**Hand-over after the customer visit: long-range FPV quadcopter**

The customer supplies ready-built camera aircraft to a large maker of digital video sets, who sells them with its own camera. They need a small quadcopter, flown through goggles, for long cruises over open country. Volume is 6,000 a year. The supply deal is reopened every year, so they want a short list of crash spares. A broken arm must be changed with hand tools, with the electronics left in place.

**What it must do**
- Fly 30 minutes on the largest pack: four cells in series, 14.8 V, 3,500 mAh, 210 g.
- Take off under the 250 g legal class line with a 65 g pack.
- Give at least three times its weight in thrust with the largest pack.
- Keep the propellers out of the picture. The camera sees 155° from corner to corner, in 16:9.
- Let the pilot tilt the camera up by at least 25°.
- Hold control and picture at 2.5 km in the open, know its own position, and be findable in long grass even if the pack has been thrown off.
- Go into a case pocket 240 x 220 x 90 mm, pack off, propellers on and turned fore and aft.

It flies in dry weather and lands on grass and gravel.

**What it must take**
- Camera: 20 wide, 23.3 high, 25.6 mm long; two M2 holes in each side, 16 mm apart; 140 mm cable.
- Video transmitter: 33.5 x 33.5 x 13 mm, four M2 holes on a 25.5 mm square underneath.
- Two rod antennas, 67 mm long, with 2.8 mm stems.
- Packs with an XT30 plug, held by 15 mm straps.
- Trade propellers as spares: 1.5 mm pilot, two M2 screws 5 mm apart.

We make small precision parts in metal and plastic. We don't work carbon-fibre laminate, and our moulds don't fill a polycarbonate wall under 1 mm.

## Design

## What the brief adds up to

The 250 g line less a 65 g pack leaves 185 g for the aircraft. I aim for 178 g. With the 210 g pack it weighs 0.388 kg, or 3.8 N, so each rotor hovers at 0.95 N and must reach at least 2.9 N. I design for 3.7 N each. That is 14.8 N in all, 3.9 times the weight, so the pack presses on its deck with about 0.21 x 9.81 x 3.9 = 8.0 N; I take 8.3 N.

## Propeller size: endurance against the case

Ideal hovering power is T^1.5/√(2ρA) for each rotor. I assume 40 % overall efficiency and add 10 W for video.

| Propeller | Ideal hover | From the pack | Used in 30 min | Length, blades fore and aft |
|---|---|---|---|---|
| 3 inch | 35 W | 98 W, 6.6 A | 3.3 of 3.5 Ah | short |
| **4 inch** | 26 W | 76 W, 5.1 A | 2.6 Ah | 208 mm |
| 5 inch | 21 W | 63 W, 4.2 A | 2.1 Ah | about 258 mm, over 240 |

Three-inch propellers leave almost no reserve and five-inch ones miss the case. Four inches it is.

## Keeping the blades out of the picture

If the angle grows evenly from the axis, 155° across the corners of a 16:9 picture gives about 68° to each side.

- **Square layout, 107 mm between motors:** the front discs begin 59° off the lens axis and show.
- **Front motors out at x = ±80, 27 mm behind the lens:** the discs begin at 72°.

The second wins. The rear motors stand closer in, at x = ±65. At ±80 their arms would be 82 mm from arm screw to motor instead of 72. Their discs pass the transmitter's corner by 4.8 mm, so they can't come in much further.

Front and rear motors are 107.1 mm apart and the discs measure 101.7 mm, which leaves 5.4 mm between them.

## Arms that come out and go back true

Each arm is a 3 mm plate, clamped at its root between two 1.5 mm plates. One screw runs into a press nut on the centre plate and another into a standoff. Their 2.2 mm holes lie only 10 to 12 mm apart, so by themselves they let a motor wander at least 1.3 mm to either side. A 2.5 mm dowel in a 2.54 mm fork, further in, cuts that to about 0.5 mm.

The fork and the slot round the stack screw are open and parallel. With two screws out and the stack screw eased, the arm slides out under the boards. A rear arm's root meets the transmitter's near front screw after 4 mm, so that comes out too. The motor is unscrewed from it and the wires' wrap is cut. A right arm is a left arm turned over, so two spares cover four corners.

Carbon would save about 20 g of the 44 g in plates and arms, but we don't work it. I take 7075-T6. Where a rear arm leaves the plates it is 7.6 mm wide:

- stress: 3.7 N x 67 mm / 11.4 mm³ = 22 MPa; the arm itself yields at about 80 N
- tip deflection: 3.7 x 67³ / (3 x 71,000 x 14) = 0.4 mm
- resonance with some 13 g at the tip: about 140 Hz

Hovering speed is 187 to 237 Hz, depending on the pack, so the rotors run through the resonance at low throttle; the shake there must be measured, and the arm stiffened if it spoils the picture.

## Motors

A gearbox would add mass and wear, so each propeller sits directly on an outrunner with a 14 x 4 mm stator, wound for 2,750 rpm/V.

| One rotor | Needs | Motor gives |
|---|---|---|
| Hover, largest pack | 11 W at 14,200 rpm: 7 mN m | 14 mN m lasting (4 A) |
| Full thrust | 84 W at 28,000 rpm: 29 mN m | 35 mN m peak (10 A) |

The needs assume a propeller efficiency of 60 %, and the motor figures are estimates for this size.

Thrust pulls the rotor upward. A clip under the base passes it to the lower bearing, which bears on a step in the tube. A curved spring washer above takes up the end float. The air gap is 0.2 mm, so stator seat and bearing seats are turned in one chucking.

## Power and wiring

Four motors at their peak draw 29 A from the pack. The XT30 bears 30 A in bursts and 15 A lasting, so the flight controller reads a shunt and holds the current to 15 A after ten seconds. Two polymer capacitors, 220 µF at the board and 100 µF at the plug, take the ripple. There is no fuse, and only unplugging isolates the motors.

Two boards stand on silicone grommets on a 20 mm square of M2 screws. These end 1 mm under the roof and set the 20 mm bay. Phase wires lie along the arms under cloth tape. The camera's spare cable makes one turn over the upper board. Cables under the pack stay 2.5 mm below the roof, to let the straps through.

## Camera, antennas, finding it again

A fixed wedge would give one angle only. Instead the camera pivots on its lower screws, and its upper ones run in curved slots through 30°. The soft cage slides over the two nose standoffs.

An upright pair of video antennas would stand 93 mm high. Leaning back 36°, they reach 81 mm. The control antenna lies across under the nose, in two skids. A satellite module sits behind the tail, and a buzzer with its own cell sounds without the pack.

## Materials and processes at 6,000 a year

| Pieces | Material | Process, and what it asks |
|---|---|---|
| Plates, arms | 7075-T6 sheet | laser; the centre plate's dowel and nut holes and the arms' slots are machined afterwards, and the roof's upper edge is bevelled |
| Standoffs | 6061-T6 | turned, tapped at both ends |
| Cage, guards, cradle, antenna holder, filter rim | TPU | moulded; undercuts need slides or loose pins, or strip off |
| Propellers | PA6 | moulded; fills the 0.5 mm trailing edge, which polycarbonate doesn't in our moulds |
| Motor base, bell | 7075-T6 | turned, then milled |
| Flux ring | 11SMnPb30 | turned from tube |
| Shaft | stainless 420 | turned, hardened, ground |
| Boards | FR4 | populated and soldered |
| Battery pad | EPDM | die-cut, self-adhesive |

Stators, magnets, bearings, radios, satellite module and screws are bought. The screws carry thread-lock patches.

## Assembly and service

1. Build and balance the motors.
2. Lay the arms on the bottom plate, add the centre plate with its nuts and dowels, and screw up from below.
3. Add standoffs, stack screws, motors and guards.
4. Tape in receiver, buzzer and capacitor; solder and fit the lower board, then the upper.
5. Fit transmitter, tail parts and nose.
6. Close the roof, stick on the pad, and fit the propellers last.

Eight screws open the roof.

## Check against the brief

| Target | Verdict |
|---|---|
| 30 min, 210 g pack | to be tested; 2.6 of 3.5 Ah in still hover |
| Under 250 g with 65 g pack | to be tested; 243 g before the straps |
| Thrust three times weight | to be tested; 3.9 by design, for ten seconds at most; three times takes about 24 A, over the lasting 15 A, so the buyer must say if that will do |
| No blades in picture | to be tested; about 4° spare level, 1° at full tilt; needs the lens's true curve |
| Tilt 25° | met, 30° |
| Links at 2.5 km | to be tested |
| Own position, findable | fitted; to be tested |
| Case 240 x 220 x 90 | met, 208 x 196 x 81 mm |
| Arm change, electronics in place | met; two screws out, a third for a rear arm, and the motor's four; no board moved |
| Grass and gravel landings | to be tested |
| Supplied parts | met by nominal size: camera 20 mm wide, M2 at 16; transmitter 25.5 mm square; stems 2.8 in 2.7 mm; pilot 1.46 mm, M2 at 5; straps 15 in 18 mm |
| Short spares list | two kinds each of arm, guard and propeller fit all corners; buyer to agree the list |

Weak spots still open:
- The mass has only 7 g to spare, and the straps come out of that; if they weigh more, the plates must be lightened.
- One motor screw in four clamps through a soft guard and may relax; the guard needs a hard sleeve there.
- On the ground the aircraft stands on its skids and the rear guards' screw heads, which will wear; the guards need feet that reach below the heads.
- Full current held in still air would overheat the lower board, so the time limit matters; its heating in those ten seconds must be worked out before release.

design.py (build123d, millimetres) builds the pieces and their assembly, and ends with product, the parts list, where each made piece names the folder of its shop programs. Its other words: bodies: what moves as one, the first standing still; joins: how the copies of a body hold; joints: a tree, each at 0 in the pose drawn; holds_by: the pair that keeps a setting, or hand, or load; stops: copies that meet at the end of a range; cables: drawn only; order: each copy with the way it comes from, and how far; show: about six seconds of the product at work; yearly: how many are made in a year; spec: the ratings, loads, sizes and flows of such a product; drives: what moves each axis; tools: tool points with their payload; balances: it walks, flies, swims or balances; tolerances: datums, sizes and fits that matter, by piece. Part 1 of 2:

FILE: design.py
"""Four-inch long-range FPV quadcopter. The nose points to -y, and the origin lies under the middle of the board stack."""

import functools
import math

from build123d import *


# ---- Screws: M2 throughout
SCREW, CLEARANCE, PITCH, HEAD_D, HEAD_H = 2, 2.2, 0.4, 3.8, 2
LOW_HEAD_H, BUTTON_D, BUTTON_H, NUT_H = 1.3, 3.5, 1.1, 1.6

# ---- Frame levels
PLATE, ARM_T, BAY = 1.5, 3, 20
BOTTOM_Z = 4.5
ARM_Z = BOTTOM_Z + PLATE
CENTRE_Z = ARM_Z + ARM_T
DECK_Z = CENTRE_Z + PLATE
TOP_Z = DECK_Z + BAY
ROOF_Z = TOP_Z + PLATE

# ---- Plan of the left side (+x); the right side is its mirror image
FRONT_MOTOR, FRONT_ANGLE, FRONT_REACH = (80, -25), -7.6, 60.5
REAR_MOTOR, REAR_ANGLE, REAR_REACH = (65, 81), 51, 72
NOSE_POST, FRONT_POST, MIDDLE_POST, TAIL_POST = (12.5, -40), (10, -18.5), (10, 17.5), (8, 64)
POST_D, KNURL_END = 3.5, 1.5
POST_THREAD, SOFT_GRIP = 5.5, 0.25
EYE_BORE = POST_D - SOFT_GRIP
EYE_GRIP, EYE_RELIEF = 3.5, POST_D + 0.05  # the cage grips its standoffs only so far from each end
STACK = 20
STACK_HOLES = [(STACK / 2, -STACK / 2), (STACK / 2, STACK / 2)]
VTX_Y, VTX_PATTERN = 38.8, 25.5
VTX_HOLES = [(VTX_PATTERN / 2, VTX_Y + s * VTX_PATTERN / 2) for s in (-1, 1)]
PRESS_NUT_D, PRESS_NUT_H = 6, 1.6
PRESS_NUT_HOLE, PRESS_NUT_KNURL, PRESS_NUT_TEETH, PRESS_NUT_DEPTH = 3.5, 3.8, 18, 1.3  # the shank's teeth cut 0.15 deep into a reamed hole
DOWEL_D, DOWEL_L, DOWEL_HOLE, FORK_W = 2.5, 4, 2.48, 2.54  # a dowel in the centre plate clocks each arm by a fork in its root
DOWELS, FORK_ANGLE, STACK_SLOT = [(10, -4), (10, 4)], 51, 2.4

# ---- Plates: corners as (x, y, radius)
TOP_OUTLINE = [(5, -27.5, 2), (8.6, -35, 8), (11.4, -43.8, 1.2), (16.1, -41.2, 1.8), (14, -13.8, 2), (11.3, -11.3, 2), (11.3, 12.8, 2),
               (12.9, 15, 2), (12.9, 20, 2), (11.3, 22.2, 2), (11.3, 38.5, 3), (9.4, 42, 6), (8.7, 55, 10), (11, 64.5, 2), (8.5, 68, 1.8),
               (5.8, 66.6, 1.5), (3.6, 60, 2.8)]
TOP_SIDE_WINDOWS = [
    [(1.2, -12.3, 0.8), (3.9, -12.3, 0.8), (6.2, -19, 2), (11.6, -23.2, 0.8), (11.4, -26.6, 0.8), (1.2, -19.3, 1)],
    [(1.2, -6.8, 0.8), (7.9, -2.4, 0.8), (7.9, -11.6, 0.8), (1.2, -9.3, 0.8)],
    [(2.2, 10, 0.8), (7.5, 6, 0.8), (7.5, 13, 0.8), (6, 15, 1), (6, 20, 1), (7.5, 22, 0.8), (7.5, 27.2, 0.8), (2.2, 27.2, 0.8)],
    [(1.4, 53, 0.8), (5.8, 50.3, 0.8), (6, 54.5, 3), (7.2, 59.8, 0.8), (1.4, 57, 0.8)]]
TOP_MIDDLE_WINDOWS = [
    [(6.8, -0.5, 0.8), (6.8, 3.7, 0.8)],
    [(6.8, 31, 0.8), (6.8, 41, 1.2), (3.6, 39.8, 2), (0, 35.5, 1)],
    [(0, 42, 1), (4, 44, 1), (4, 47.6, 1), (0, 49.6, 1)]]
TAB_SLOT_AT, TAB_SLOT, PLATE_CHAMFER = (11, -30.7), (1.7, 6.2), 0.2
BOTTOM_OUTLINE = [(9, -40.8, 1.5), (9.4, -43.4, 1), (16, -43.4, 2.5), (14.1, -22.6, 2.5), (23.5, -20.8, 3), (23.9, -13.8, 3), (16.3, -10.8, 5),
                  (13.5, -6, 5), (13.5, 10.5, 8), (24.3, 23, 3), (21.5, 29, 3), (16, 27.5, 2.5), (15.6, 22, 2.5), (2.5, 22, 2), (2.5, 32, 1.5)]
BOTTOM_WINDOWS = [[(8.5, -38, 1.5), (11.4, -35.5, 1.5), (11, -25.5, 2)], [(6.8, -14.5, 2), (6.8, -7.2, 1), (10, -6, 2), (10, 2.5, 2)], [(6.8, 11, 2), (6.8, 17.5, 2)]]
CENTRE_OUTLINE = [(7, -13.5, 1.5), (7, -22.6, 1.5), (13.6, -22.6, 3), (16, -21.2, 4), (23.6, -21.2, 3), (24, -13.8, 3), (16.3, -10.8, 5), (13.5, -6, 5),
                  (13.5, 8.5, 8), (24.6, 22.5, 3), (22, 29, 3), (15, 29.5, 4), (10.5, 33, 4), (10.5, 46, 4), (15.8, 48.5, 2.5), (15.8, 54.4, 2.5),
                  (10.2, 55, 2), (10.2, 60.5, 3), (11.9, 64, 3), (10, 67.5, 2.5)]
CENTRE_WINDOWS = [[(6.3, -10.5, 1.5), (7.4, -5.5, 3), (7.4, 5.5, 3), (6, 12.3, 1)], [(5, 20, 2), (9.5, 24, 2), (9.5, 28, 2), (7, 32, 3), (7, 47, 2), (9, 50.5, 1)],
                  [(7, 53, 1.5), (7, 59.3, 1.5), (3, 64, 2)]]

# ---- Arms: x runs outward from the motor's axis; the roots are given in the plan
MOTOR_CIRCLE = 12
SHAFT_RELIEF = 6
ARM_TIP = [(-15, -2.9, 18), (-8.2, -3.9, 4), (-5.4, -7.4, 2.6), (0, -5, 3), (5.2, -7.5, 2.5), (7.6, -3.4, 2.5), (16, -3.4, 0.9), (12.6, 2.2, 9),
           (5, 7.2, 2.6), (0, 5, 3), (-5.4, 7.4, 2.6), (-8.2, 3.9, 4), (-15, 2.9, 18)]
ARM_WINDOW = [(8.4, -1.7, 0.8), (13.2, -1.7, 0.8), (8.4, 3.2, 0.8)]
ARM_NECK, ARM_SHOULDER = (24, 2.9), (5, 3.8)  # from the press nut: distance outward, half width
FRONT_ROOT = [(16.3, -11, 5), (13.3, -6.3, 4), (13.3, -4, 1.5), (10.8, -0.8, 0.5), (7.3, -3.6, 0.5), (7.3, -21.6, 2), (18, -21, 6)]
REAR_ROOT = [(15.2, 22.4, 1.5), (7.3, 20.4, 2), (7.3, 3.6, 0.5), (10.8, 0.8, 0.5), (13.3, 4, 1.5), (13.3, 9.2, 6)]
GUARD_OUTLINE = [(0.6, -3.4, 1), (1.2, -8, 2.5), (6.2, -8.6, 3), (9, -4.9, 4), (19.7, -6.3, 1.6), (15.8, 1.8, 12), (10.5, 5.8, 10), (6.7, 7.6, 0.5), (6.7, 0.5, 2), (4, -1.8, 2)]
GUARD_SOLE, GUARD_RIM, GUARD_PLAY = 1, 0.7, 0.05
GUARD_BOSS_D, GUARD_BOSS_H = 4.4, 0.5  # keeps the screw's tip out of the winding
WRAP_FROM, WRAP_LENGTH, WRAP_T, WRAP_LIFT = 6, 17.5, 0.25, 2.4

# ---- Motors, size 1404: z runs up from the arm
BASE_T, BASE_HUB_D, BASE_LOBE_D, BASE_FILLET = 2.5, 9, 3.8, 1.6
TUBE_D, TUBE_TOP, SEAT_D, STEP_BORE = 6.5, 9, 7.4, 4.2
STATOR_D, STATOR_H, STATOR_Z, TEETH = 14, 4, 4.8, 9
YOKE_D, TOOTH_W, SHOE_T, SLOT_OPENING = 8, 1.4, 0.6, 1
COIL, END_TURN, LINK_RING = [(4.1, 2.8, 0.7), (6.1, 4, 1.2)], 0.8, (3.9, 4.7)  # each end's radius, width and rise; the drop under the core; the links' radii
BEARING_BORE, BEARING_D, BEARING_W, BEARING_SPLIT = 2, 5, 2.5, 3.2
BALL_CIRCLE, BALL_D, RACE_D = 3.3, 0.8, 0.84
AIR_GAP, MAGNETS, MAGNET_H, MAGNET_W, BOND = 0.2, 12, 4.2, 3.2, 0.02
BEARING_SEAT, JOURNAL = BEARING_D + BOND, BEARING_BORE - 0.01  # bonded outside, so that the thin rings keep their play; inside they slide, so that the spring washer moves them
SHIM_D, SHIM_T = 3, 0.3  # a shim keeps the clip, and another the spring washer, off the bearings' shields
COLLAR_D, COLLAR_T, NECK_D = 4.2, 0.3, 2.8  # the neck above the collar leaves room for the propeller's screws
WAVE_D, WAVE_T, WAVE_FITTED, WAVE_FREE = 4, 0.06, 0.2, 0.4  # the spring washer takes up 0.13 either way, preloads both bearings, and springs back from flat
COMB_H, COMB_SLOT = 1, MAGNET_W + 0.05  # teeth on the bell's spigot space the magnets
PUTTY_ARC, PUTTY = 20, (0.6, 0.7)  # a dab of balancing putty: its arc, depth and height
RING_D, RING_BORE, RING_Z, RING_H, RING_CHAMFER = 18.5, 17, 3.8, 6, 0.15
BELL_TOP, BELL_FLAT_D, BELL_RIM, BELL_ROOF = 13, 9, 0.4, 10.2
SPIGOT_D, SPIGOT_H, SPIGOT_BORE, SHAFT_SEAT = RING_BORE + 0.05, 0.9, 15.4, BEARING_BORE + 0.012
RELIEF_R, RELIEF_D, RELIEF_TOP = 5.5, 3, 11.4  # thins the spokes from below
BELL_VENTS, VENT_HOLE_D, VENT_HOLE_R = 5, 2.4, 6.6
BELL_WINDOW = [(3.3, 0, 1.1), (7.4, -3.2, 0.8), (7.9, 0, 5), (7.4, 3.2, 0.8)]
PILOT_D, PILOT_PLAY, PILOT_H, PROP_SCREWS = 1.5, 0.04, 2.8, 5  # T-mount: 1.5 mm pilot, two M2 at 5 mm
SHAFT_END, GROOVE_D, GROOVE_W, CLIP_T = -1.6, 1.5, 0.5, 0.4  # groove for DIN 6799 1.5
RING_TOP = RING_Z + RING_H
MAGNET_TOP = RING_TOP - SPIGOT_H
UPPER_BEARING_Z, COLLAR_Z = TUBE_TOP - BEARING_W, TUBE_TOP + SHIM_T + WAVE_FITTED  # the propeller's screws end 0.5 above the collar
CLIP_Z = -SHIM_T - CLIP_T
WIRE_D = 1.3

# ---- Propellers 4024, 61 mm pitch at three quarters of the radius: rows of radius, leading edge (across, height), trailing edge (across, height), thickness
HUB_W, HUB_L, HUB_H = 7.4, 11, 3.3
BLADE = [(2, 2.6, 2.1, -2.5, 1.1, 1.7), (6, 4.3, 3.3, -3.8, 0.5, 1.6), (10, 5.6, 4.5, -5.7, -0.9, 1.5), (15, 6.5, 4.9, -6.8, -2.1, 1.45),
         (20, 6.7, 4.4, -6.7, -1.9, 1.4), (26, 6.5, 3.6, -5.9, -1, 1.3), (32, 6, 2.8, -4.9, -0.3, 1.2), (38, 4.8, 2.3, -4.2, 0.25, 1.1),
         (43, 3.6, 2.15, -3.9, 0.7, 1), (47, 2.3, 2.1, -3.8, 1, 0.85), (49.5, 0.7, 2, -3.7, 1.3, 0.7), (50.7, -1.2, 1.7, -3.6, 1.4, 0.6)]
CAMBER, BLADE_STEPS = 0.05, [0, 0.08, 0.18, 0.32, 0.5, 0.7, 0.87, 1]
LEAD_R, TRAIL_R = 0.3, 0.25
PILOT_DEPTH, GATE_HOLE = 3, 1.4  # the pilot's seat is cored; the gate above it is drilled out

# ---- Camera, filter and cage
LENS_Z, CAMERA_W, CAMERA_H, CAMERA_L = 19.3, 20, 23.3, 25.55
HOOD_Y, PIVOT_Y, SIDE_HOLES, TILT = -52.4, -35, 16, 30
PIVOT_Z = LENS_Z - SIDE_HOLES / 2
CAMERA_SEAM, HOOD_L = 13, 3.2
CAMERA_THREAD, CAMERA_BEVEL = 3.5, 3.5
# Lofts of the lens housing: rows of distance behind the hood's face, width, height, corner radius
BARREL = [(3, 19, 19.4, 7.5), (7, 18.8, 20.6, 8.6), (13.5, 17.6, 21.2, 8.6)]
BARREL_SHOULDERS = [(6.5, 16, 14.5, 1.5), (9, 18, 17.6, 1.5), (13.4, 18.4, 19.4, 1.5)]
BARREL_CREST = [(4, 8, 19, 3.9), (12, 9, CAMERA_H, 4.4), (15.6, 7, CAMERA_H, 3.4)]
HOOD_R, HOOD_W, HOOD_H, LENS_D, LENS_DEPTH = 10.8, 19.2, 18.6, 16.4, 2.5
RIM_W, RIM_FACE, RIM_SKIRT, GLASS_T, GRIP_PAD = 21.2, 1.7, 2.9, 0.6, (1.3, 5.4)
BARB, BARB_W, CATCH_W, CATCH_FROM, CATCH_TO = 0.4, 3, 3.5, 0.3, 1.4
RIM_GRIP, RIM_LEAD = 0.1, 0.5  # the rim's bore is so much under the hood on each side, and opens out over its last 0.5
RIM_BEVEL, TAB_SLIT_Z, TAB_SLIT = 0.5, 10.8, (4.4, 0.8)
RIM_OUTLINE = [(4.6, -10.4, 0.4), (6, -11, 0.4), (RIM_W / 2, -6.6, 7), (RIM_W / 2, 6.6, 7), (6, 11, 0.4), (4.6, 10.4, 0.4)]
RIM_TAB = [(3.3, 10, 0.2), (2.8, 12.6, 0.8)]
RIM_WINDOW = [(0, -8.5, 14), (9, -6.4, 3.1), (9, 7.9, 4.6)]
GLASS_OUTLINE = [(0, -8.9, 14), (9.4, -6.7, 3.5), (9.4, 8.3, 5)]
CHEEK_PLAN = [(12.2, -24.3), (14.5, -24.3), (15.3, -41.5), (17.4, -44), (17.4, -51.5), (16.3, -53), (13.3, -53), (12.5, -52), (12.2, -43)]
CHEEK_SIDE = [(-24.3, TOP_Z, 0.5), (-47.5, TOP_Z, 5), (-50.6, 27, 1), (-50.8, 25.2, 0.3), (-52.4, 24, 0.3), (-53.2, 21.5, 0.3), (-53.2, 5.4, 0.3),
              (-43.7, 5.4, 0.2), (-43.6, ARM_Z, 0.2), (-36, ARM_Z, 1), (-26.7, 9, 1), (-24.3, 13, 2)]
CHEEK_FRONT = [(0, 0), (17.4, 0), (17.4, 25.4), (15.3, TOP_Z), (0, TOP_Z)]  # bevels the brow
CHEEK_PAD_X, CHEEK_EYE_D, HEAD_SEAT_X, COUNTERBORE = CAMERA_W / 2, 4.9, 12.7, 4.2
CHEEK_GROOVES = [(23, -36, -32), (19, -36, -26.5), (15.3, -36, -30)]  # height, from, to
GROOVE_X, GROOVE_H = 14.1, 1.2
CHEEK_PADS = [(PIVOT_Z - 2.5, PIVOT_Z + 2.5), (PIVOT_Z + SIDE_HOLES - 4.6, PIVOT_Z + SIDE_HOLES + 2.2)]  # the camera's seats: from, to
# Bumper ribs at the front, the side and the brow of a cheek: the corners of the foot and of the crest
CHEEK_RIBS = [([(13.4, -52.9, 11), (16.2, -52.9, 11), (16.2, -52.9, 22.4), (13.4, -52.9, 22.4)], [(14.2, -54.2, 12), (15.6, -54.2, 12), (15.6, -54.2, 20.8), (14.2, -54.2, 20.8)]),
              ([(17.3, -49.6, 11.5), (17.3, -44.2, 11.5), (17.3, -44.2, 25.3), (17.3, -49.6, 25.3)], [(18.3, -48.4, 12.3), (18.3, -45, 12.3), (18.3, -45, 23), (18.3, -48.4, 23)]),
              ([(13.4, -50.2, 24), (16.2, -50.2, 24), (16.2, -50.2, 27.2), (13.4, -50.2, 27.2)], [(14, -52.4, 24), (15.6, -52.4, 24), (15.6, -52.4, 25), (14, -52.4, 25)])]
GUSSET, GUSSET_Y, GUSSET_T = [(9.8, ARM_Z), (13.4, ARM_Z), (13.4, 13.3), (9.8, 8.3)], -53, 2.5
CHIN_Z, CHIN_Y, CHIN_H, CHIN_BUMP_AT, CHIN_BUMP = 4.4, -57.1, 4, (0, -56.1, 7.3), (5, 1.4, 1.4)
DIPOLE_Y, DIPOLE_Z, DIPOLE_SPAN, DIPOLE_WIRE_D = -43.7, 1.9, 50.5, 1.1
DIPOLE_HUB_D, DIPOLE_HUB_L, DIPOLE_EYE = 2, 11, 1
SKID_X, SKID_W, SKID_NOSE = DIPOLE_HUB_L / 2, 3, -50  # a skid at each end of the antenna's hub carries a closed eye
CHIN_PLAN = [(5.5, CHIN_Y), (7.5, -55.4), (16.3, -53), (16.3, DIPOLE_Y), (SKID_X + SKID_W, DIPOLE_Y), (SKID_X + SKID_W, DIPOLE_Y + DIPOLE_Z)]
CHIN_SIDE = [(CHIN_Y, CHIN_Z), (-40, CHIN_Z), (-40, ARM_Z), (-50.5, ARM_Z), (-50.5, 7.4), (-54.4, 7.4), (-54.4, 8.3), (-55.4, 8.3), (CHIN_Y, 6.3)]
CHIN_FRONT = [(SKID_X + SKID_W, CHIN_Z), (10.5, 5.4), (17, 5.4), (17, 7.4), (8.5, 7.4), (8.5, 9)]

# ---- Board stack
BOARD_T, GROMMET_D, GROMMET_FLANGE = 1.6, 4.5, 2.8  # the flanges as the lock nuts squeeze them, from 3
GROMMET_NECK = 3.1
GROMMET_H = 2 * GROMMET_FLANGE + BOARD_T
ESC_Z = DECK_Z + PRESS_NUT_H + GROMMET_FLANGE
FC_Z = ESC_Z + GROMMET_H
ESC_OUTLINE = [(15.4, -14.5, 3.8), (15.4, 14.5, 3.8), (7.5, 14.5, 0.8), (7.5, 21.3, 1)]
FC_OUTLINE = [(14.5, -14.3, 4), (14.5, 14.3, 4)]
PHASE_PAD_X, PHASE_PITCH, SCALLOP_X, SCALLOP_D = 13.7, 3.8, 15.8, 1.6
BATTERY_PAD, LEAD_HOLE, LEAD_X = (5.4, 17.8), 2, 3.2
BULK_D, BULK_L, BULK_Y, BULK_LEGS = 6.3, 14, 23.5, [(-1, 19.8), (-3, 19.8)]  # the capacitor behind the speed controller, and the holes for its legs
SOCKET_DEPTH, SOCKET_H, SOCKET_MOUTH, PLUG_IN, PLUG_OUT = 4.25, 2.9, 13.7, 3, 1.8  # JST SH, 1 mm pitch, side entry
PLUG_GRIP = 0.02  # the friction lock's ribs
USB_W, USB_H, USB_L, USB_MOUTH = 8.94, 3.2, 7.35, 14.9  # USB-C receptacle
STACK_HARNESS = ["THROTTLE1", "THROTTLE3", "THROTTLE4", "THROTTLE2", "CURRENT", "GND", "GND", "VBAT", "VBAT"]  # from pin 1
# Sockets: ways, x, the edge that they face (-1 front, 1 rear), the board, and its side (1 above, -1 below)
SOCKETS = {"ESC": (9, 0, -1, ESC_Z, -1), "stack": (9, 0, -1, FC_Z, -1), "video": (6, 0, 1, FC_Z, -1),
           "GPS": (4, 0, 1, FC_Z, 1), "receiver": (4, -3.5, -1, FC_Z, 1), "buzzer": (3, 3.9, -1, FC_Z, 1)}

# ---- Rear bay and tail
VTX_W, VTX_H, VTX_FOOT, SPACER_H = 33.5, 13, 2, 3.5
VTX_Z = DECK_Z + SPACER_H
VTX_THREAD = 4.5
VTX_SOCKET = Pos(-3, VTX_W / 2, 7.4) * Rot(0, 0, 180)  # in the rear face, where a finger reaches it
FINS, FIN_PITCH, FIN_Z, FIN_H, VTX_RECESS = 15, 1.8, 8.3, 4, 1.2
VTX_PORTS = [((1, 4), (10, 2.4)), ((-10.5, 4.2), (6, 1.4))]  # card slot and USB port in the flank: middle, size
V_APEX, V_LEAN, V_SPREAD = (0, 65.5, 24.8), 36, 26.2
V_TUBE_FROM, V_TUBE_TO, V_TUBE_FLATS, V_EYE_D, V_EYE_H = 6, 35.4, (6.2, 5.2), 5.2, 5
STEM_D, STEM_FROM, CAP_FROM, CAP_TO, CAP_D = 2.8, 6.5, 62, 73.7, 9.6
V_TUBE_CHAMFER, DIMPLE_R, DIMPLE_D = 0.4, 1.7, 2
STEM_BORE, GRIP_TO, GUIDE_BORE, LEAD_BORE = 2.7, 15, (2.85, 3.2), 2  # the socket grips only at its foot, above a shoulder that passes the lead
BORE_FROM, V_POCKET, V_YOKE = 3.5, (6.4, 6.6, 1.2), [(3, 65), (6, 63), (9.7, 65.8), (5, 71)]
V_WEB, V_WEB_T = [(-3.4, 12), (-2, 5), (2, 5), (3.4, 12)], 3.2
CRADLE_AT, CRADLE_TILT, CRADLE_W, CRADLE_L, CRADLE_H, CRADLE_EYE_D = (0, 70, 16.9), 15, 21.2, 25, 5.8, 7
GPS_W, GPS_H, GPS_FROM, GPS_SUNK, GPS_BEVEL = 18, 4.6, 5.2, 0.3, 0.4
LIP_L = 12
PLUG_AT, PLUG_TURN = (-20, 67.2, 41.6), (0, 10, -10)
SHEATH_WAIST = 2.6
PLUG_L, PLUG_W, PLUG_H, CAPACITOR_D, CAPACITOR_L, SHEATH_T = 11.5, 10.2, 5.2, 5, 11, 0.3  # XT30 and capacitor inside the sheath
PAD_T, PAD_NOTCH_D = 2, 6.6
PAD_OUTLINE = [(2.7, -6, 0.5), (7, -3, 0.5), (11, -3, 0.5), (11, 37.5, 0.5)]
PAD_WINDOW = [(6.6, 1.2, 0.5), (6.6, 6.2, 0.5), (3, 8.7, 0.5), (3, 27.4, 0.5), (6.6, 27.4, 0.5), (6.6, 32.6, 0.5)]
TAPE_T = 0.25
RECEIVER, RECEIVER_AT = (11, 11, 3), (-1.5, -19.8)
BUZZER, BUZZER_Y, SOUNDER_D, SOUNDER_H = (10, 20, 6.5), 1.5, 9, 1.5  # its sounder looks down through the bottom plate
BUZZER_TAPE, BUZZER_TAPE_Y, BULK_TAPE = (10, 8), 7, (4, 8)

UP = (Align.CENTER, Align.CENTER, Align.MIN)
DOWN = (Align.CENTER, Align.CENTER, Align.MAX)


# ---- Sketch helpers and places

def pair(*points):
    """Each point and its mirror image across x = 0."""
    return [(s * x, y) for x, y in points for s in (1, -1)]


def whole(half):
    """The corners of a symmetric outline from those of its +x half."""
    return [*half, *((-x, *rest) for x, *rest in reversed(half) if x)]


def flipped(corners):
    return [(-x, *rest) for x, *rest in reversed(corners)]


def rounded(corners):
    """A face inside straight lines, with the given radius at each corner."""
    edges, ends = [], []
    for k, (x, y, radius) in enumerate(corners):
        here = Vector(x, y)
        back, on = ((Vector(*corners[j % len(corners)][:2]) - here).normalized() for j in (k - 1, k + 1))
        half = math.radians(back.get_angle(on)) / 2
        run = radius / math.tan(half)
        crown = here + (back + on).normalized() * (radius / math.sin(half) - radius)
        edges.append(Edge.make_three_point_arc(here + back * run, crown, here + on * run))
        ends.append((here + back * run, here + on * run))
    edges += [Edge.make_line(a[1], b[0]) for a, b in zip(ends, ends[1:] + ends[:1])]
    face = Face(Wire(edges))
    return face if face.normal_at().Z > 0 else -face


def turned(points):
    """The solid of revolution about z of a half section (r, z)."""
    return Solid.revolve(Face(Wire.make_polygon([(r, 0, z) for r, z in points])), 360, Axis.Z)


def arm_place(motor, angle, side=1, z=0):
    """The frame at a motor's axis, with x outward along its arm."""
    return Pos(side * motor[0], motor[1], z) * Rot(0, 0, angle if side > 0 else 180 - angle)


def on_arm(motor, angle, at):
    """A point of the plan in the coordinates of a left arm."""
    return tuple((arm_place(motor, angle).inverse() * Pos(Vector(at))).position)[:2]


def nut_at(motor, angle, reach):
    return tuple((arm_place(motor, angle) * Pos(-reach, 0)).position)[:2]


def motor_holes():
    return [(MOTOR_CIRCLE / 2 * math.cos(a), MOTOR_CIRCLE / 2 * math.sin(a)) for a in map(math.radians, (45, 135, 225, 315))]


def mast_plane(side, along=0):
    """Across an antenna's axis, so far from the apex of the V; x lies in the V's plane."""
    place = Pos(V_APEX) * Rot(-V_LEAN, 0, 0) * Rot(0, side * V_SPREAD, 0) * Pos(0, 0, along)
    return Plane(place)


NUTS = [nut_at(FRONT_MOTOR, FRONT_ANGLE, FRONT_REACH), nut_at(REAR_MOTOR, REAR_ANGLE, REAR_REACH)]
SHELF = Plane(Pos(CRADLE_AT) * Rot(-CRADLE_TILT, 0, 0))


# ---- Frame

def make_top_plate():
    with BuildPart() as plate:
        with BuildSketch():
            add(rounded(whole(TOP_OUTLINE)))
            for window in TOP_SIDE_WINDOWS:
                add([rounded(window), rounded(flipped(window))], mode=Mode.SUBTRACT)
            add([rounded(whole(window)) for window in TOP_MIDDLE_WINDOWS], mode=Mode.SUBTRACT)
            with Locations(*pair(TAB_SLOT_AT)):
                RectangleRounded(*TAB_SLOT, 0.8, mode=Mode.SUBTRACT)
        extrude(amount=PLATE)
        chamfer(plate.faces().sort_by(Axis.Z)[-1].outer_wire().edges(), PLATE_CHAMFER)
        with Locations(*pair(NOSE_POST, FRONT_POST, MIDDLE_POST, TAIL_POST)):
            Hole(CLEARANCE / 2)
    return plate.part


def make_centre_plate():
    with BuildPart() as plate:
        with BuildSketch():
            add(rounded(whole(CENTRE_OUTLINE)))
            add([rounded(whole(window)) for window in CENTRE_WINDOWS], mode=Mode.SUBTRACT)
        extrude(amount=PLATE)
        with Locations(*pair(FRONT_POST, MIDDLE_POST, TAIL_POST, *VTX_HOLES)):
            Hole(CLEARANCE / 2)
        with Locations(*pair(*NUTS, *STACK_HOLES)):
            Hole(PRESS_NUT_HOLE / 2)
        with Locations(*pair(*DOWELS)):
            Hole(DOWEL_HOLE / 2)
    return plate.part


def make_bottom_plate():
    with BuildPart() as plate:
        with BuildSketch():
            add(rounded(whole(BOTTOM_OUTLINE)))
            add([rounded(whole(window)) for window in BOTTOM_WINDOWS], mode=Mode.SUBTRACT)
        extrude(amount=PLATE)
        with Locations(*pair(NOSE_POST, FRONT_POST, MIDDLE_POST, *STACK_HOLES, *NUTS)):
            Hole(CLEARANCE / 2)
    return plate.part


def arm_blank(motor, angle, reach, root, post, hand):
    tip = [(x, hand * y, r) for x, y, r in ARM_TIP][::hand]
    flank = [(out - reach, half, 30) for out, half in (ARM_NECK, ARM_SHOULDER)]
    corners = tip + flank + [(*on_arm(motor, angle, (x, y)), r) for x, y, r in root] + [(x, -y, r) for x, y, r in reversed(flank)]
    with BuildPart() as part:
        with BuildSketch():
            add(rounded(corners))
            add(rounded([(x, hand * y, r) for x, y, r in ARM_WINDOW]), mode=Mode.SUBTRACT)
        extrude(amount=ARM_T)
        with Locations(*motor_holes(), (-reach, 0), on_arm(motor, angle, post)):
            Hole(CLEARANCE / 2)
        Hole(SHAFT_RELIEF / 2)
    return part.part


def arm_slots(motor, angle, stack_hole, dowel, hand):
    """Two parallel open slots, round the stack screw and the dowel: the arm slides out with the boards in place."""
    way = Vector(-7, 0).rotate(Axis.Z, -hand * FORK_ANGLE)
    with BuildSketch() as slots:
        for at, width in ((stack_hole, STACK_SLOT), (dowel, FORK_W)):
            back = Vector(at) - way.normalized() * 0.3
            SlotCenterPoint(on_arm(motor, angle, back + way / 2), on_arm(motor, angle, back), width)
    return slots.sketch


FRONT_ARM = (FRONT_MOTOR, FRONT_ANGLE, FRONT_REACH, FRONT_ROOT, FRONT_POST, 1), (FRONT_MOTOR, FRONT_ANGLE, STACK_HOLES[0], DOWELS[0], 1)
REAR_ARM = (REAR_MOTOR, REAR_ANGLE, REAR_REACH, REAR_ROOT, MIDDLE_POST, -1), (REAR_MOTOR, REAR_ANGLE, STACK_HOLES[1], DOWELS[1], -1)


def arm(blank, slots):
    """Two screws clamp the root, and its fork on the dowel keeps the propellers' discs at least 3 apart."""
    with BuildPart() as part:
        add(arm_blank(*blank))
        extrude(arm_slots(*slots), amount=ARM_T, mode=Mode.SUBTRACT)
    return part.part


def make_front_arm():
    return arm(*FRONT_ARM)


def make_rear_arm():
    return arm(*REAR_ARM)


def standoff(length):
    with BuildPart() as post:
        Cylinder(POST_D / 2, length, align=UP)
        chamfer(post.edges().filter_by(GeomType.CIRCLE), 0.2)
        with Locations(Location((0, 0, length)), Rot(180, 0, 0)):
            Cylinder(SCREW / 2, POST_THREAD, align=DOWN, mode=Mode.SUBTRACT)
            Cylinder((SCREW - PITCH) / 2, POST_THREAD + 3 * PITCH, align=DOWN, mode=Mode.SUBTRACT)
    return post.part


def make_standoff():
    return standoff(BAY)


def make_nose_standoff():
    return standoff(TOP_Z - ARM_Z)


def guard_pocket():
    with BuildSketch() as pocket:
        add(rounded(ARM_TIP))
        offset(amount=GUARD_PLAY)
    return pocket.sketch


def make_guard_a():
    """A shoe under and round the arm's tip, keyed by its pocket and held by one motor screw."""
    with BuildPart() as guard:
        with BuildSketch():
            add(rounded(GUARD_OUTLINE))
            add(rounded(ARM_WINDOW), mode=Mode.SUBTRACT)
        extrude(amount=GUARD_SOLE + ARM_T + GUARD_RIM)
        extrude(Pos(0, 0, GUARD_SOLE) * guard_pocket(), amount=ARM_T + GUARD_RIM, mode=Mode.SUBTRACT)
        with Locations(motor_holes()[3]):
            Cylinder(GUARD_BOSS_D / 2, GUARD_BOSS_H, align=DOWN)
            Hole(CLEARANCE / 2)
    return guard.part


def make_guard_b():
    with BuildPart() as guard:
        add(make_guard_a())
        mirror(about=Plane.XZ, mode=Mode.REPLACE)
    return guard.part


def make_battery_pad():
    with BuildPart() as pad:
        with BuildSketch():
            add(rounded(whole(PAD_OUTLINE)))
            add(rounded(whole(PAD_WINDOW)), mode=Mode.SUBTRACT)
            with Locations(*pair(MIDDLE_POST)):
                Circle(PAD_NOTCH_D / 2, mode=Mode.SUBTRACT)
        extrude(amount=PAD_T)
    return pad.part


def make_wire_wrap():
    """Cloth tape round an arm and its three wires; x runs outward from the press nut."""
    taper = (ARM_SHOULDER[1] - ARM_NECK[1]) / (ARM_NECK[0] - ARM_SHOULDER[0])
    with BuildPart() as wrap:
        for grow, mode in ((WRAP_T, Mode.ADD), (0, Mode.SUBTRACT)):
            sections = []
            for x, lift in ((WRAP_FROM, WRAP_LIFT), (WRAP_FROM + WRAP_LENGTH / 2, 0.6), (WRAP_FROM + WRAP_LENGTH, 0.1)):
                half = ARM_SHOULDER[1] - taper * (x - ARM_SHOULDER[0]) + 0.03 + grow
                corners = [(half, -0.02 - grow, 0.05 + grow), (half, ARM_T + 0.1 + grow / 2, 0.1 + grow), (1.5 * WIRE_D + 0.2 + grow / 2, ARM_T + WIRE_D + lift + grow, 0.6 + grow)]
                sections.append(Plane.YZ.offset(x) * rounded(whole(corners)))
            loft(sections, mode=mode)
    return wrap.part


# ---- Motors

def make_motor_base():
    with BuildPart() as base:
        with BuildSketch() as foot:
            Circle(BASE_HUB_D / 2)
            with PolarLocations(0, 4, 45):
                SlotCenterPoint((MOTOR_CIRCLE / 4, 0), (MOTOR_CIRCLE / 2, 0), BASE_LOBE_D)
            fillet([v for v in foot.vertices() if abs(math.hypot(v.X, v.Y) - BASE_HUB_D / 2) < 0.01 and abs(v.Y) > 0.1], BASE_FILLET)
        extrude(amount=BASE_T)
        Cylinder(SEAT_D / 2, STATOR_Z, align=UP)
        Cylinder(TUBE_D / 2 - BOND, TUBE_TOP, align=UP)
        Hole(STEP_BORE / 2)
        with Locations((0, 0, 0), (0, 0, UPPER_BEARING_Z)):
            Cylinder(BEARING_SEAT / 2, BEARING_W, align=UP, mode=Mode.SUBTRACT)
        mouths = [e for e in base.edges().filter_by(GeomType.CIRCLE) if e.radius == BEARING_SEAT / 2 and not 0.1 < e.center().Z < TUBE_TOP - 0.1]
        chamfer(mouths, 0.2)
        with Locations(*motor_holes()):
            Hole(SCREW / 2)
    return base.part


def make_bell():
    with BuildPart() as bell:
        spigot, tips = SPIGOT_D / 2, MAGNET_TOP - COMB_H
        add(turned([(0, BELL_TOP), (BELL_FLAT_D / 2, BELL_TOP), (RING_D / 2, RING_TOP + BELL_RIM), (RING_D / 2, RING_TOP), (spigot, RING_TOP),
                    (spigot, tips + 0.2), (spigot - 0.2, tips), (SPIGOT_BORE / 2, tips), (SPIGOT_BORE / 2, BELL_ROOF), (0, BELL_ROOF)]))
        with Locations((0, 0, MAGNET_TOP)):
            with PolarLocations(spigot, MAGNETS):
                Box(4, COMB_SLOT, COMB_H, align=DOWN, mode=Mode.SUBTRACT)
        with Locations((0, 0, RELIEF_TOP - RELIEF_D / 2)):
            Torus(RELIEF_R, RELIEF_D / 2, mode=Mode.SUBTRACT)
        with BuildSketch():
            with PolarLocations(0, BELL_VENTS):
                add(rounded(BELL_WINDOW))
            with PolarLocations(VENT_HOLE_R, BELL_VENTS, 180):
                Circle(VENT_HOLE_D / 2)
        extrude(amount=BELL_TOP, mode=Mode.SUBTRACT)
        with Locations((0, 0, BELL_TOP)):
            Hole(BEARING_BORE / 2)
            with GridLocations(0, PROP_SCREWS, 1, 2):
                Hole(SCREW / 2)
    return bell.part


def make_flux_ring():
    with BuildPart() as ring:
        Cylinder(RING_D / 2, RING_H, align=UP)
        Hole(RING_BORE / 2)
        chamfer([e for e in ring.edges().filter_by(GeomType.CIRCLE) if e.radius == RING_D / 2 or e.center().Z > RING_H / 2], RING_CHAMFER)
    return ring.part


def make_motor_shaft():
    """The neck stops it in the bell and the collar bears on the spring washer, so that the depth of the press doesn't set the rotor's end float."""
    r, seat, pilot, collar, neck = JOURNAL / 2, SHAFT_SEAT / 2, (PILOT_D - PILOT_PLAY) / 2, COLLAR_D / 2, NECK_D / 2
    groove, back, top = CLIP_Z + GROOVE_W, COLLAR_Z + COLLAR_T, BELL_TOP + PILOT_H
    with BuildPart() as shaft:
        add(turned([(0, SHAFT_END), (r - 0.2, SHAFT_END), (r, SHAFT_END + 0.2), (r, CLIP_Z), (GROOVE_D / 2, CLIP_Z), (GROOVE_D / 2, groove), (r, groove), (r, COLLAR_Z),
                    (collar, COLLAR_Z), (collar, back), (neck, back), (neck, BELL_ROOF), (seat, BELL_ROOF), (seat, BELL_TOP - 0.3),
                    (pilot, BELL_TOP), (pilot, top - 0.2), (pilot - 0.2, top), (0, top)]))
    return shaft.part


def make_stator_core():
    with BuildPart() as core:
        with BuildSketch():
            Circle(STATOR_D / 2)
            Circle(STATOR_D / 2 - SHOE_T, mode=Mode.SUBTRACT)
            with PolarLocations(STATOR_D / 2, TEETH):
                Rectangle(2, SLOT_OPENING, mode=Mode.SUBTRACT)
            with PolarLocations(0, TEETH, 180):
                Rectangle(STATOR_D / 2 - SHOE_T / 2, TOOTH_W, align=(Align.MIN, Align.CENTER))
            Circle(YOKE_D / 2)
            Circle(TUBE_D / 2, mode=Mode.SUBTRACT)
        extrude(amount=STATOR_H)
    return core.part


def make_stator_winding():
    """Nine coils, and the ring of link wires under them."""
    with BuildPart() as coil:
        for radius, width, rise in COIL:
            with BuildSketch(Plane.YZ.offset(radius)):
                with Locations((0, -END_TURN)):
                    RectangleRounded(width, END_TURN + STATOR_H + rise, 1.1, align=(Align.CENTER, Align.MIN))
        loft()
        Box(STATOR_D, TOOTH_W, STATOR_H, align=UP, mode=Mode.SUBTRACT)
    with BuildPart() as winding:
        with PolarLocations(0, TEETH, 180):
            add(coil.part)
        add(turned([(LINK_RING[0], -1.2), (LINK_RING[1], -1.2), (LINK_RING[1], -0.4), (LINK_RING[0], -0.4)]))
    return winding.part


def make_lead_sleeve():
    """Heat-shrink sleeve over the three leads where they leave the base toward -x."""
    with BuildPart() as sleeve:
        for wall, mode in ((0, Mode.ADD), (0.15, Mode.SUBTRACT)):
            sections = []
            for x, width, low, high in ((-5.4, 4.6, 1.5, 3.6), (-9.5, 5.2, 0.2, 3), (-14, 4.6, 0, 1.9)):
                sections.append(Plane.YZ.offset(x) * rounded(whole([(width / 2 - wall, low + wall, 0.6 - wall), (width / 2 - wall, high - wall, 0.6 - wall)])))
            loft(sections, ruled=True, mode=mode)
    return sleeve.part


def make_magnet():
    with BuildPart() as magnet:
        with BuildSketch():
            Circle(RING_BORE / 2 - BOND)
            Circle(STATOR_D / 2 + AIR_GAP, mode=Mode.SUBTRACT)
            Rectangle(RING_BORE, MAGNET_W, align=(Align.MIN, Align.CENTER), mode=Mode.INTERSECT)
        extrude(amount=MAGNET_H)
    return magnet.part


def make_balancing_putty():
    with BuildPart() as putty:
        with BuildSketch(Plane.XZ):
            with Locations((RING_BORE / 2, 0)):
                Rectangle(*PUTTY, align=(Align.MAX, Align.MIN))
        revolve(axis=Axis.Z, revolution_arc=PUTTY_ARC)
    return putty.part


def ring(outside, inside, height):
    with BuildPart() as part:
        Cylinder(outside / 2, height, align=UP)
        Hole(inside / 2)
    return part.part


def make_bearing_outer():
    with BuildPart() as bearing:
        add(ring(BEARING_D, BEARING_SPLIT + 0.1, BEARING_W))
        with Locations(Location((0, 0, BEARING_W)), Rot(180, 0, 0)):
            Cylinder(STEP_BORE / 2, 0.1, align=DOWN, mode=Mode.SUBTRACT)
        with Locations((0, 0, BEARING_W / 2)):
            Torus(BALL_CIRCLE / 2, RACE_D / 2, mode=Mode.SUBTRACT)
    return bearing.part


def make_bearing_inner():
    with BuildPart() as bearing:
        add(ring(BEARING_SPLIT, BEARING_BORE, BEARING_W))
        with Locations((0, 0, BEARING_W / 2)):
            Torus(BALL_CIRCLE / 2, BALL_D / 2)
    return bearing.part


def make_shim():
    return ring(SHIM_D, BEARING_BORE + 0.05, SHIM_T)


def make_spring_washer():
    """A curved washer as it sits, with its crown on the upper shim and its ends against the shaft's collar."""
    r, bow = WAVE_D / 2, WAVE_FITTED - WAVE_T
    with BuildPart() as washer:
        with BuildSketch(Plane.XZ):
            with BuildLine():
                ThreePointArc((-r, bow), (0, 0), (r, bow))
                Line((r, bow), (r, WAVE_FITTED))
                ThreePointArc((r, WAVE_FITTED), (0, WAVE_T), (-r, WAVE_FITTED))
                Line((-r, WAVE_FITTED), (-r, bow))
            make_face()
        extrude(amount=r, both=True)
        add(ring(WAVE_D - 0.02, BEARING_BORE + 0.05, WAVE_FREE), mode=Mode.INTERSECT)
    return washer.part


def make_shaft_clip():
    with BuildPart() as clip:
        with BuildSketch():
            Circle(2)
            Circle(GROOVE_D / 2, mode=Mode.SUBTRACT)
            Polygon((0, -0.64), (0.9, -0.64), (2, -1.2), (2, 1.2), (0.9, 0.64), (0, 0.64), align=None, mode=Mode.SUBTRACT)
        extrude(amount=CLIP_T)
    return clip.part


# ---- Propellers

def blade_line(row, side=0):
    """Points of a blade section between the centres of its round edges: its back (1), its face (-1) or its camber line (0)."""
    r, lead, lead_z, trail, trail_z, thick = row
    start, end = Vector(LEAD_R - lead, r, lead_z), Vector(-TRAIL_R - trail, r, trail_z)
    square = (end - start).cross(Vector(0, 1, 0)).normalized()
    points = []
    for s in BLADE_STEPS:
        swell = math.sin(math.pi * s ** 0.65) if 0 < s < 1 else 0
        edge = LEAD_R + (TRAIL_R - LEAD_R) * s
        rise = CAMBER * (end - start).length * 4 * s * (1 - s) + side * (edge + (thick / 2 - edge) * swell)
        points.append(start + (end - start) * s + square * rise)
    return points


@functools.cache
def make_propeller_ccw():
    sections = []
    for row in BLADE:
        back, face, middle = (blade_line(row, side) for side in (1, -1, 0))
        ahead = (middle[0] - middle[-1]).normalized()
        sections.append(Face(Wire([Edge.make_spline(back, parameters=BLADE_STEPS), Edge.make_three_point_arc(back[-1], middle[-1] - ahead * TRAIL_R, face[-1]),
                                   Edge.make_spline(face, parameters=BLADE_STEPS), Edge.make_three_point_arc(face[0], middle[0] + ahead * LEAD_R, back[0])])))
    with BuildPart() as blade:
        loft(sections)
    with BuildPart() as propeller:
        with BuildSketch():
            SlotOverall(HUB_L, HUB_W, rotation=90)
        extrude(amount=HUB_H)
        chamfer(propeller.edges().group_by(Axis.Z)[-1], 0.3)
        with PolarLocations(0, 2):
            add(blade.part)
        Cylinder(PILOT_D / 2, PILOT_DEPTH, align=UP, mode=Mode.SUBTRACT)
        with Locations((0, 0, HUB_H)):
            Hole(GATE_HOLE / 2)
            with GridLocations(0, PROP_SCREWS, 1, 2):
                Hole(CLEARANCE / 2)
                Cylinder(HEAD_D / 2 + 0.2, HEAD_H, align=UP, mode=Mode.SUBTRACT)
    return propeller.part


def make_propeller_cw():
    with BuildPart() as propeller:
        add(make_propeller_ccw())
        mirror(about=Plane.YZ, mode=Mode.REPLACE)
    return propeller.part


# ---- Camera, filter and cage. Camera and filter have their origin in the middle of the lens hood's face

def hood_section(grow=0.0):
    with BuildSketch() as section:
        Circle(HOOD_R + grow)
        Rectangle(HOOD_W + 2 * grow, HOOD_H + 2 * grow, mode=Mode.INTERSECT)
    return section.sketch


def barrel_section(y, width, height, corner):
    return Plane.XZ.offset(-y) * rounded(whole([(width / 2, -height / 2, corner), (width / 2, height / 2, corner)]))


def make_camera():
    pivot, seam, half = PIVOT_Y - HOOD_Y, CAMERA_SEAM, CAMERA_W / 2
    with BuildPart() as camera:
        with BuildSketch(Plane.YZ):
            add(rounded([(seam, -half, 0.3), (CAMERA_L - CAMERA_BEVEL, -half, 1), (CAMERA_L, CAMERA_BEVEL - half, 1),
                         (CAMERA_L, half - CAMERA_BEVEL, 1), (CAMERA_L - CAMERA_BEVEL, half, 1), (seam, half, 0.3)]))
        extrude(amount=half, both=True)
        chamfer(camera.faces().sort_by(Axis.X)[0].edges() + camera.faces().sort_by(Axis.X)[-1].edges(), 0.25)
        extrude(Plane.XZ * hood_section(), amount=-HOOD_L)
        for rows in (BARREL, BARREL_SHOULDERS, BARREL_CREST):
            loft([barrel_section(*row) for row in rows], ruled=rows is not BARREL)
        with Locations((0, seam + 0.6, CAMERA_H / 2)):
            Cylinder(1.1, 0.8, mode=Mode.SUBTRACT)
            Box(1.4, 0.3, 1.6, mode=Mode.SUBTRACT)
            Box(0.3, 1.4, 1.6, mode=Mode.SUBTRACT)
        with BuildSketch(Plane.XZ):
            Circle(LENS_D / 2)
        extrude(amount=-LENS_DEPTH, mode=Mode.SUBTRACT)
        with BuildSketch(Plane.YZ):
            Polygon((CATCH_FROM + 0.1, HOOD_H / 2), (CATCH_TO - 0.1, HOOD_H / 2), (CATCH_TO - 0.3, HOOD_H / 2 + BARB), align=None)
            mirror(about=Plane.XZ)
        extrude(amount=BARB_W / 2, both=True)
        with Locations(*[Location((s * half, pivot, z * SIDE_HOLES / 2), (0, s * 90, 0)) for s in (1, -1) for z in (1, -1)]):
            Hole(SCREW / 2, CAMERA_THREAD)
    return camera.part


def make_camera_lens():
    with BuildPart() as lens:
        with BuildSketch():
            with BuildLine():
                Polyline((0, 0.3), (0, LENS_DEPTH), (LENS_D / 2, LENS_DEPTH), (LENS_D / 2, 0.6), (LENS_D / 2 - 0.8, 0.6), (3.4, 1.8), (3.4, 1.2), (2.6, 1.2))
                RadiusArc((2.6, 1.2), (0, 0.3), 4.2)
            make_face()
        revolve(axis=Axis.Y)
    return lens.part

def make_filter_rim():
    """Stretches over the lens hood, whose two barbs drop into windows above and below; the tab peels it off."""
    with BuildPart() as rim:
        with BuildSketch(Plane.XZ.offset(RIM_FACE)):
            add(rounded(whole(RIM_OUTLINE)))
        extrude(amount=-RIM_FACE - RIM_SKIRT)
        with BuildSketch(Plane.XZ.offset(RIM_FACE)):
            add(rounded(whole(RIM_TAB)))
            with Locations((0, TAB_SLIT_Z)):
                SlotOverall(*TAB_SLIT, mode=Mode.SUBTRACT)
        extrude(amount=-RIM_FACE)
        loft([Plane.XZ.offset(-y) * hood_section(grow) for y, grow in ((0, -RIM_GRIP), (RIM_SKIRT - RIM_LEAD, -RIM_GRIP), (RIM_SKIRT, 0.15))], ruled=True, mode=Mode.SUBTRACT)
        with BuildSketch(Plane.XZ):
            add(rounded(whole(GLASS_OUTLINE)))
            offset(amount=0.05)
        extrude(amount=GLASS_T, mode=Mode.SUBTRACT)
        with BuildSketch(Plane.XZ):
            add(rounded(whole(RIM_WINDOW)))
        extrude(amount=RIM_FACE, mode=Mode.SUBTRACT)
        chamfer(max(rim.faces().sort_by(Axis.Y)[0].inner_wires(), key=lambda wire: wire.length).edges(), RIM_BEVEL)
        with BuildSketch(Plane.XZ.offset(RIM_FACE)):
            with GridLocations(RIM_W, 0, 2, 1):
                Rectangle(2 * GRIP_PAD[0], GRIP_PAD[1])
        extrude(amount=-0.2, mode=Mode.SUBTRACT)
        with Locations((0, CATCH_FROM, 0)):
            Box(CATCH_W, CATCH_TO - CATCH_FROM, 2 * HOOD_H, align=(Align.CENTER, Align.MIN, Align.CENTER), mode=Mode.SUBTRACT)
    return rim.part


def make_filter_glass():
    with BuildPart() as glass:
        with BuildSketch(Plane.XZ):
            add(rounded(whole(GLASS_OUTLINE)))
        extrude(amount=GLASS_T)
    return glass.part


def cheek_recesses():
    """All that is sunk into the left cheek from outside: the pivot, the tilt slot, their counterbores and the grooves."""
    top, end = Vector(PIVOT_Y, PIVOT_Z + SIDE_HOLES), Vector(PIVOT_Y, PIVOT_Z) + Vector(0, SIDE_HOLES).rotate(Axis.Z, -TILT)
    with BuildPart() as cutter:
        for x, width in ((CHEEK_PAD_X, CLEARANCE), (HEAD_SEAT_X, COUNTERBORE)):
            with BuildSketch(Plane.YZ.offset(x)):
                SlotArc(Edge.make_tangent_arc(top, (1, 0, 0), end), width)
                with Locations((PIVOT_Y, PIVOT_Z)):
                    Circle(width / 2)
            extrude(amount=20 - x)
        with BuildSketch(Plane.YZ.offset(GROOVE_X)):
            for z, start, stop in CHEEK_GROOVES:
                with Locations(((start + stop) / 2, z)):
                    SlotOverall(stop - start, GROOVE_H)
        extrude(amount=20 - GROOVE_X)
    return cutter.part


def cheek_bore():
    grip, free, low, high = EYE_BORE / 2, EYE_RELIEF / 2, ARM_Z + EYE_GRIP, TOP_Z - EYE_GRIP
    return turned([(0, ARM_Z), (free, ARM_Z), (grip, ARM_Z + 0.5), (grip, low), (free, low + 1), (free, high - 1), (grip, high), (grip, TOP_Z), (0, TOP_Z)])


def make_camera_cage():
    """Two cheeks that slide over the nose standoffs, joined by a chin under the lens; the receiver's antenna is threaded through the two skids under the chin."""
    with BuildPart() as cheek:
        with BuildSketch():
            Polygon(*CHEEK_PLAN[::-1], align=None)
            with Locations(NOSE_POST):
                Circle(CHEEK_EYE_D / 2)
        extrude(amount=TOP_Z)
        with BuildSketch(Plane.XZ.offset(-NOSE_POST[1])):
            for low, high in CHEEK_PADS:
                with Locations((CHEEK_PAD_X, low)):
                    Rectangle(3, high - low, align=Align.MIN)
        extrude(amount=-16)
        with BuildSketch(Plane.YZ):
            add(rounded(CHEEK_SIDE))
        extrude(amount=20, mode=Mode.INTERSECT)
        with BuildSketch(Plane.XZ):
            Polygon(*CHEEK_FRONT, align=None)
        extrude(amount=-CHIN_Y, mode=Mode.INTERSECT)
        for rib in CHEEK_RIBS:
            loft([Face(Wire.make_polygon(corners)) for corners in rib], ruled=True)
        with BuildSketch(Plane.XZ.offset(-GUSSET_Y)):
            Polygon(*GUSSET, align=None)
        extrude(amount=-GUSSET_T)
        add(cheek_recesses(), mode=Mode.SUBTRACT)
        with Locations(NOSE_POST):
            add(cheek_bore(), mode=Mode.SUBTRACT)
    with BuildPart() as cage:
        with BuildSketch(Plane.XY.offset(CHIN_Z)):
            Polygon(*whole(CHIN_PLAN), align=None)
        extrude(amount=CHIN_H)
        with BuildSketch(Plane.YZ):
            Polygon(*CHIN_SIDE, align=None)
        extrude(amount=CAMERA_W, both=True, mode=Mode.INTERSECT)
        with BuildSketch(Plane.XZ):
            Polygon(*whole(CHIN_FRONT), align=None)
        extrude(amount=1 - CHIN_Y, mode=Mode.INTERSECT)
        with Locations(CHIN_BUMP_AT):
            Box(*CHIN_BUMP)
        with BuildSketch(Plane.YZ.offset(SKID_X)):
            heel, top = DIPOLE_Y + DIPOLE_Z, CHIN_Z + 0.4
            add(rounded([(SKID_NOSE, top, 0.05), (DIPOLE_Y - 1.2, 0, 2), (heel, 0, 1.5), (heel, top, 0.05)]))
            with Locations((DIPOLE_Y, DIPOLE_Z)):
                Circle(DIPOLE_EYE / 2, mode=Mode.SUBTRACT)
        extrude(amount=SKID_W)
        add(cheek.part)
        mirror(about=Plane.YZ)
    return cage.part


def make_receiver_antenna():
    with BuildPart() as dipole:
        Cylinder(DIPOLE_WIRE_D / 2, DIPOLE_SPAN, rotation=(0, 90, 0))
        Cylinder(DIPOLE_HUB_D / 2, DIPOLE_HUB_L, rotation=(0, 90, 0))
    return dipole.part


# ---- Boards and what sits between the plates

def board(outline, scallops=()):
    with BuildPart() as part:
        with BuildSketch():
            add(rounded(whole(outline)))
            for at in scallops:
                with Locations(at):
                    Circle(SCALLOP_D / 2, mode=Mode.SUBTRACT)
        extrude(amount=BOARD_T)
        with GridLocations(STACK, STACK, 2, 2):  # 20 x 20 mm stack pattern, M2 in grommets
            Hole(GROMMET_NECK / 2)
    return part.part


def make_speed_controller():
    with BuildPart() as part:
        add(board(ESC_OUTLINE, pair(*[(SCALLOP_X, (k - 2.5) * PHASE_PITCH) for k in range(6)])))
        with Locations(*pair(BATTERY_PAD)):
            Hole(LEAD_HOLE / 2)
    return part.part


def make_flight_controller():
    return board(FC_OUTLINE)


def make_grommet():
    r, neck, low, high = GROMMET_D / 2, GROMMET_NECK / 2, GROMMET_FLANGE, GROMMET_FLANGE + BOARD_T
    with BuildPart() as grommet:
        add(turned([(SCREW / 2, 0), (r - 0.3, 0), (r, 0.3), (r, low), (neck, low), (neck, high), (r, high), (r, GROMMET_H - 0.3), (r - 0.3, GROMMET_H), (SCREW / 2, GROMMET_H)]))
    return grommet.part


def socket(ways):
    """Its mouth is at the origin and faces -y; it stands on z = 0. The steps in its upper corners key the plug."""
    with BuildPart() as part:
        Box(ways + 2, SOCKET_DEPTH, SOCKET_H, align=(Align.CENTER, Align.MIN, Align.MIN))
        with BuildSketch(Plane.XZ):
            add(plug_section(ways))
        extrude(amount=-PLUG_IN, mode=Mode.SUBTRACT)
    return part.part


def plug_section(ways, grip=0.0):
    half = ways / 2 + 0.4 + grip
    return Face(Wire.make_polygon(whole([(half, 0.4), (half, 1.9), (half - 0.5, 1.9), (half - 0.5, SOCKET_H - 0.4)])))


def plug(ways):
    with BuildPart() as part:
        with BuildSketch(Plane.XZ):
            add(plug_section(ways, PLUG_GRIP))
        extrude(amount=-PLUG_IN)
        with Locations((0, 0, 0.2)):
            Box(ways + 1.6, PLUG_OUT, SOCKET_H - 0.4, align=(Align.CENTER, Align.MAX, Align.MIN))
    return part.part


def socket_place(name):
    _, x, edge, z, side = SOCKETS[name]
    return Pos(x, edge * SOCKET_MOUTH, z + BOARD_T * (side > 0)) * Rot(0, 0, 180 * (edge > 0)) * Rot(0, 180 * (side < 0), 0)


def sockets_of(ways):
    return [name for name in SOCKETS if SOCKETS[name][0] == ways]


def make_usb_socket():
    """Its mouth is at the origin and faces +x."""
    with BuildPart() as usb:
        with BuildSketch(Plane.YZ):
            with Locations((0, USB_H / 2)):
                RectangleRounded(USB_W, USB_H, 1.2)
        extrude(amount=-USB_L)
        with BuildSketch(Plane.YZ):
            with Locations((0, USB_H / 2)):
                RectangleRounded(8.34, 2.56, 1)
                Rectangle(6.7, 0.7, mode=Mode.SUBTRACT)
        extrude(amount=-6.2, mode=Mode.SUBTRACT)
        with Locations(*[(x, s * (USB_W / 2 - 0.2), 0) for x in (-2.6, -6.4) for s in (1, -1)]):
            Box(1.3, 0.5, 1.7, align=UP)
    return usb.part


def make_transmitter():
    with BuildPart() as case:
        with BuildSketch(Plane.XY.offset(VTX_FOOT)):
            RectangleRounded(VTX_W, VTX_W, 3)
        extrude(amount=VTX_H - VTX_FOOT)
        chamfer(case.edges().group_by(Axis.Z)[-1], 1.7)
        with BuildSketch():
            RectangleRounded(VTX_W - 4, VTX_W - 4, 2)
        extrude(amount=VTX_FOOT)
        with BuildSketch(Plane.YZ.offset(VTX_W / 2)) as flank:
            with Locations((0, FIN_Z)):
                with GridLocations(FIN_PITCH, 0, FINS, 1):
                    Rectangle(FIN_PITCH / 2, FIN_H)
            for middle, size in VTX_PORTS:
                with Locations(middle):
                    Rectangle(*size)
        extrude(amount=-VTX_RECESS, mode=Mode.SUBTRACT)
        extrude(mirror(flank.sketch, Plane.YZ, mode=Mode.PRIVATE), amount=VTX_RECESS, dir=(1, 0, 0), mode=Mode.SUBTRACT)
        with BuildSketch(Plane.XZ.offset(VTX_W / 2)):
            with Locations(*pair((11.7, FIN_Z), (9.5, FIN_Z))):
                Rectangle(FIN_PITCH / 2, FIN_H)
            with Locations((0, 4)):
                Rectangle(22, 2.8)
        extrude(amount=-VTX_RECESS, mode=Mode.SUBTRACT)
        extrude(VTX_SOCKET * (Plane.XZ * plug_section(6)), amount=PLUG_IN, dir=(0, -1, 0), mode=Mode.SUBTRACT)
        with GridLocations(VTX_PATTERN, VTX_PATTERN, 2, 2):
            Cylinder(SCREW / 2, VTX_THREAD, align=UP, mode=Mode.SUBTRACT)
            with Locations((0, 0, VTX_H)):
                Cylinder(1.9, 0.8, align=DOWN, mode=Mode.SUBTRACT)
                Box(2, 0.45, 1.4, align=DOWN, mode=Mode.SUBTRACT)
                Box(0.45, 2, 1.4, align=DOWN, mode=Mode.SUBTRACT)
    return case.part


def make_spacer():
    with BuildPart() as spacer:
        with BuildSketch():
            RegularPolygon(2, 6, major_radius=False)
            Circle(CLEARANCE / 2, mode=Mode.SUBTRACT)
        extrude(amount=SPACER_H)
    return spacer.part


def module(size, corner=1):
    with BuildPart() as part:
        with BuildSketch():
            RectangleRounded(*size[:2], corner)
        extrude(amount=size[2])
    return part.part


def make_receiver():
    with BuildPart() as receiver:
        add(module(RECEIVER))
        fillet(receiver.edges().group_by(Axis.Z)[-1], 0.6)
    return receiver.part


def make_buzzer():
    with BuildPart() as buzzer:
        add(module(BUZZER))
        with Locations((0, (BUZZER[0] - BUZZER[1]) / 2, -SOUNDER_H)):
            Cylinder(SOUNDER_D / 2, SOUNDER_H, align=UP)
            Cylinder(1, SOUNDER_H, align=UP, mode=Mode.SUBTRACT)
    return buzzer.part


def make_bulk_capacitor():
    """It lies along y; its legs leave the end at y = 0."""
    with BuildPart() as can:
        with BuildSketch(Plane.XZ):
            Circle(BULK_D / 2)
        extrude(amount=-BULK_L)
        fillet(can.edges().filter_by(GeomType.CIRCLE), 0.4)
    return can.part


def make_receiver_tape():
    return module((*RECEIVER[:2], TAPE_T))


def make_buzzer_tape():
    return module((*BUZZER_TAPE, TAPE_T))


def make_capacitor_tape():
    return module((*BULK_TAPE, TAPE_T))


# ---- Tail

def holder_bore(side):
    """An antenna's socket: lead-in, tapered guide, grip, shoulder, and the lead's way into the cable pocket."""
    lead, grip, (foot, mouth) = LEAD_BORE / 2, STEM_BORE / 2, (bore / 2 for bore in GUIDE_BORE)
    return mast_plane(side).location * turned([(0, BORE_FROM), (lead, BORE_FROM), (lead, STEM_FROM), (grip, STEM_FROM), (grip, GRIP_TO - 0.5), (foot, GRIP_TO),
                                               (mouth, V_TUBE_TO - 0.3), (mouth + 0.3, V_TUBE_TO), (mouth + 0.3, V_TUBE_TO + 1), (0, V_TUBE_TO + 1)])


def holder_pocket():
    with BuildPart() as pocket:
        with BuildSketch(Plane.XY.offset(TOP_Z - V_EYE_H)):
            with Locations((0, V_APEX[1])):
                RectangleRounded(*V_POCKET)
        extrude(amount=V_EYE_H - 1)
    return pocket.part
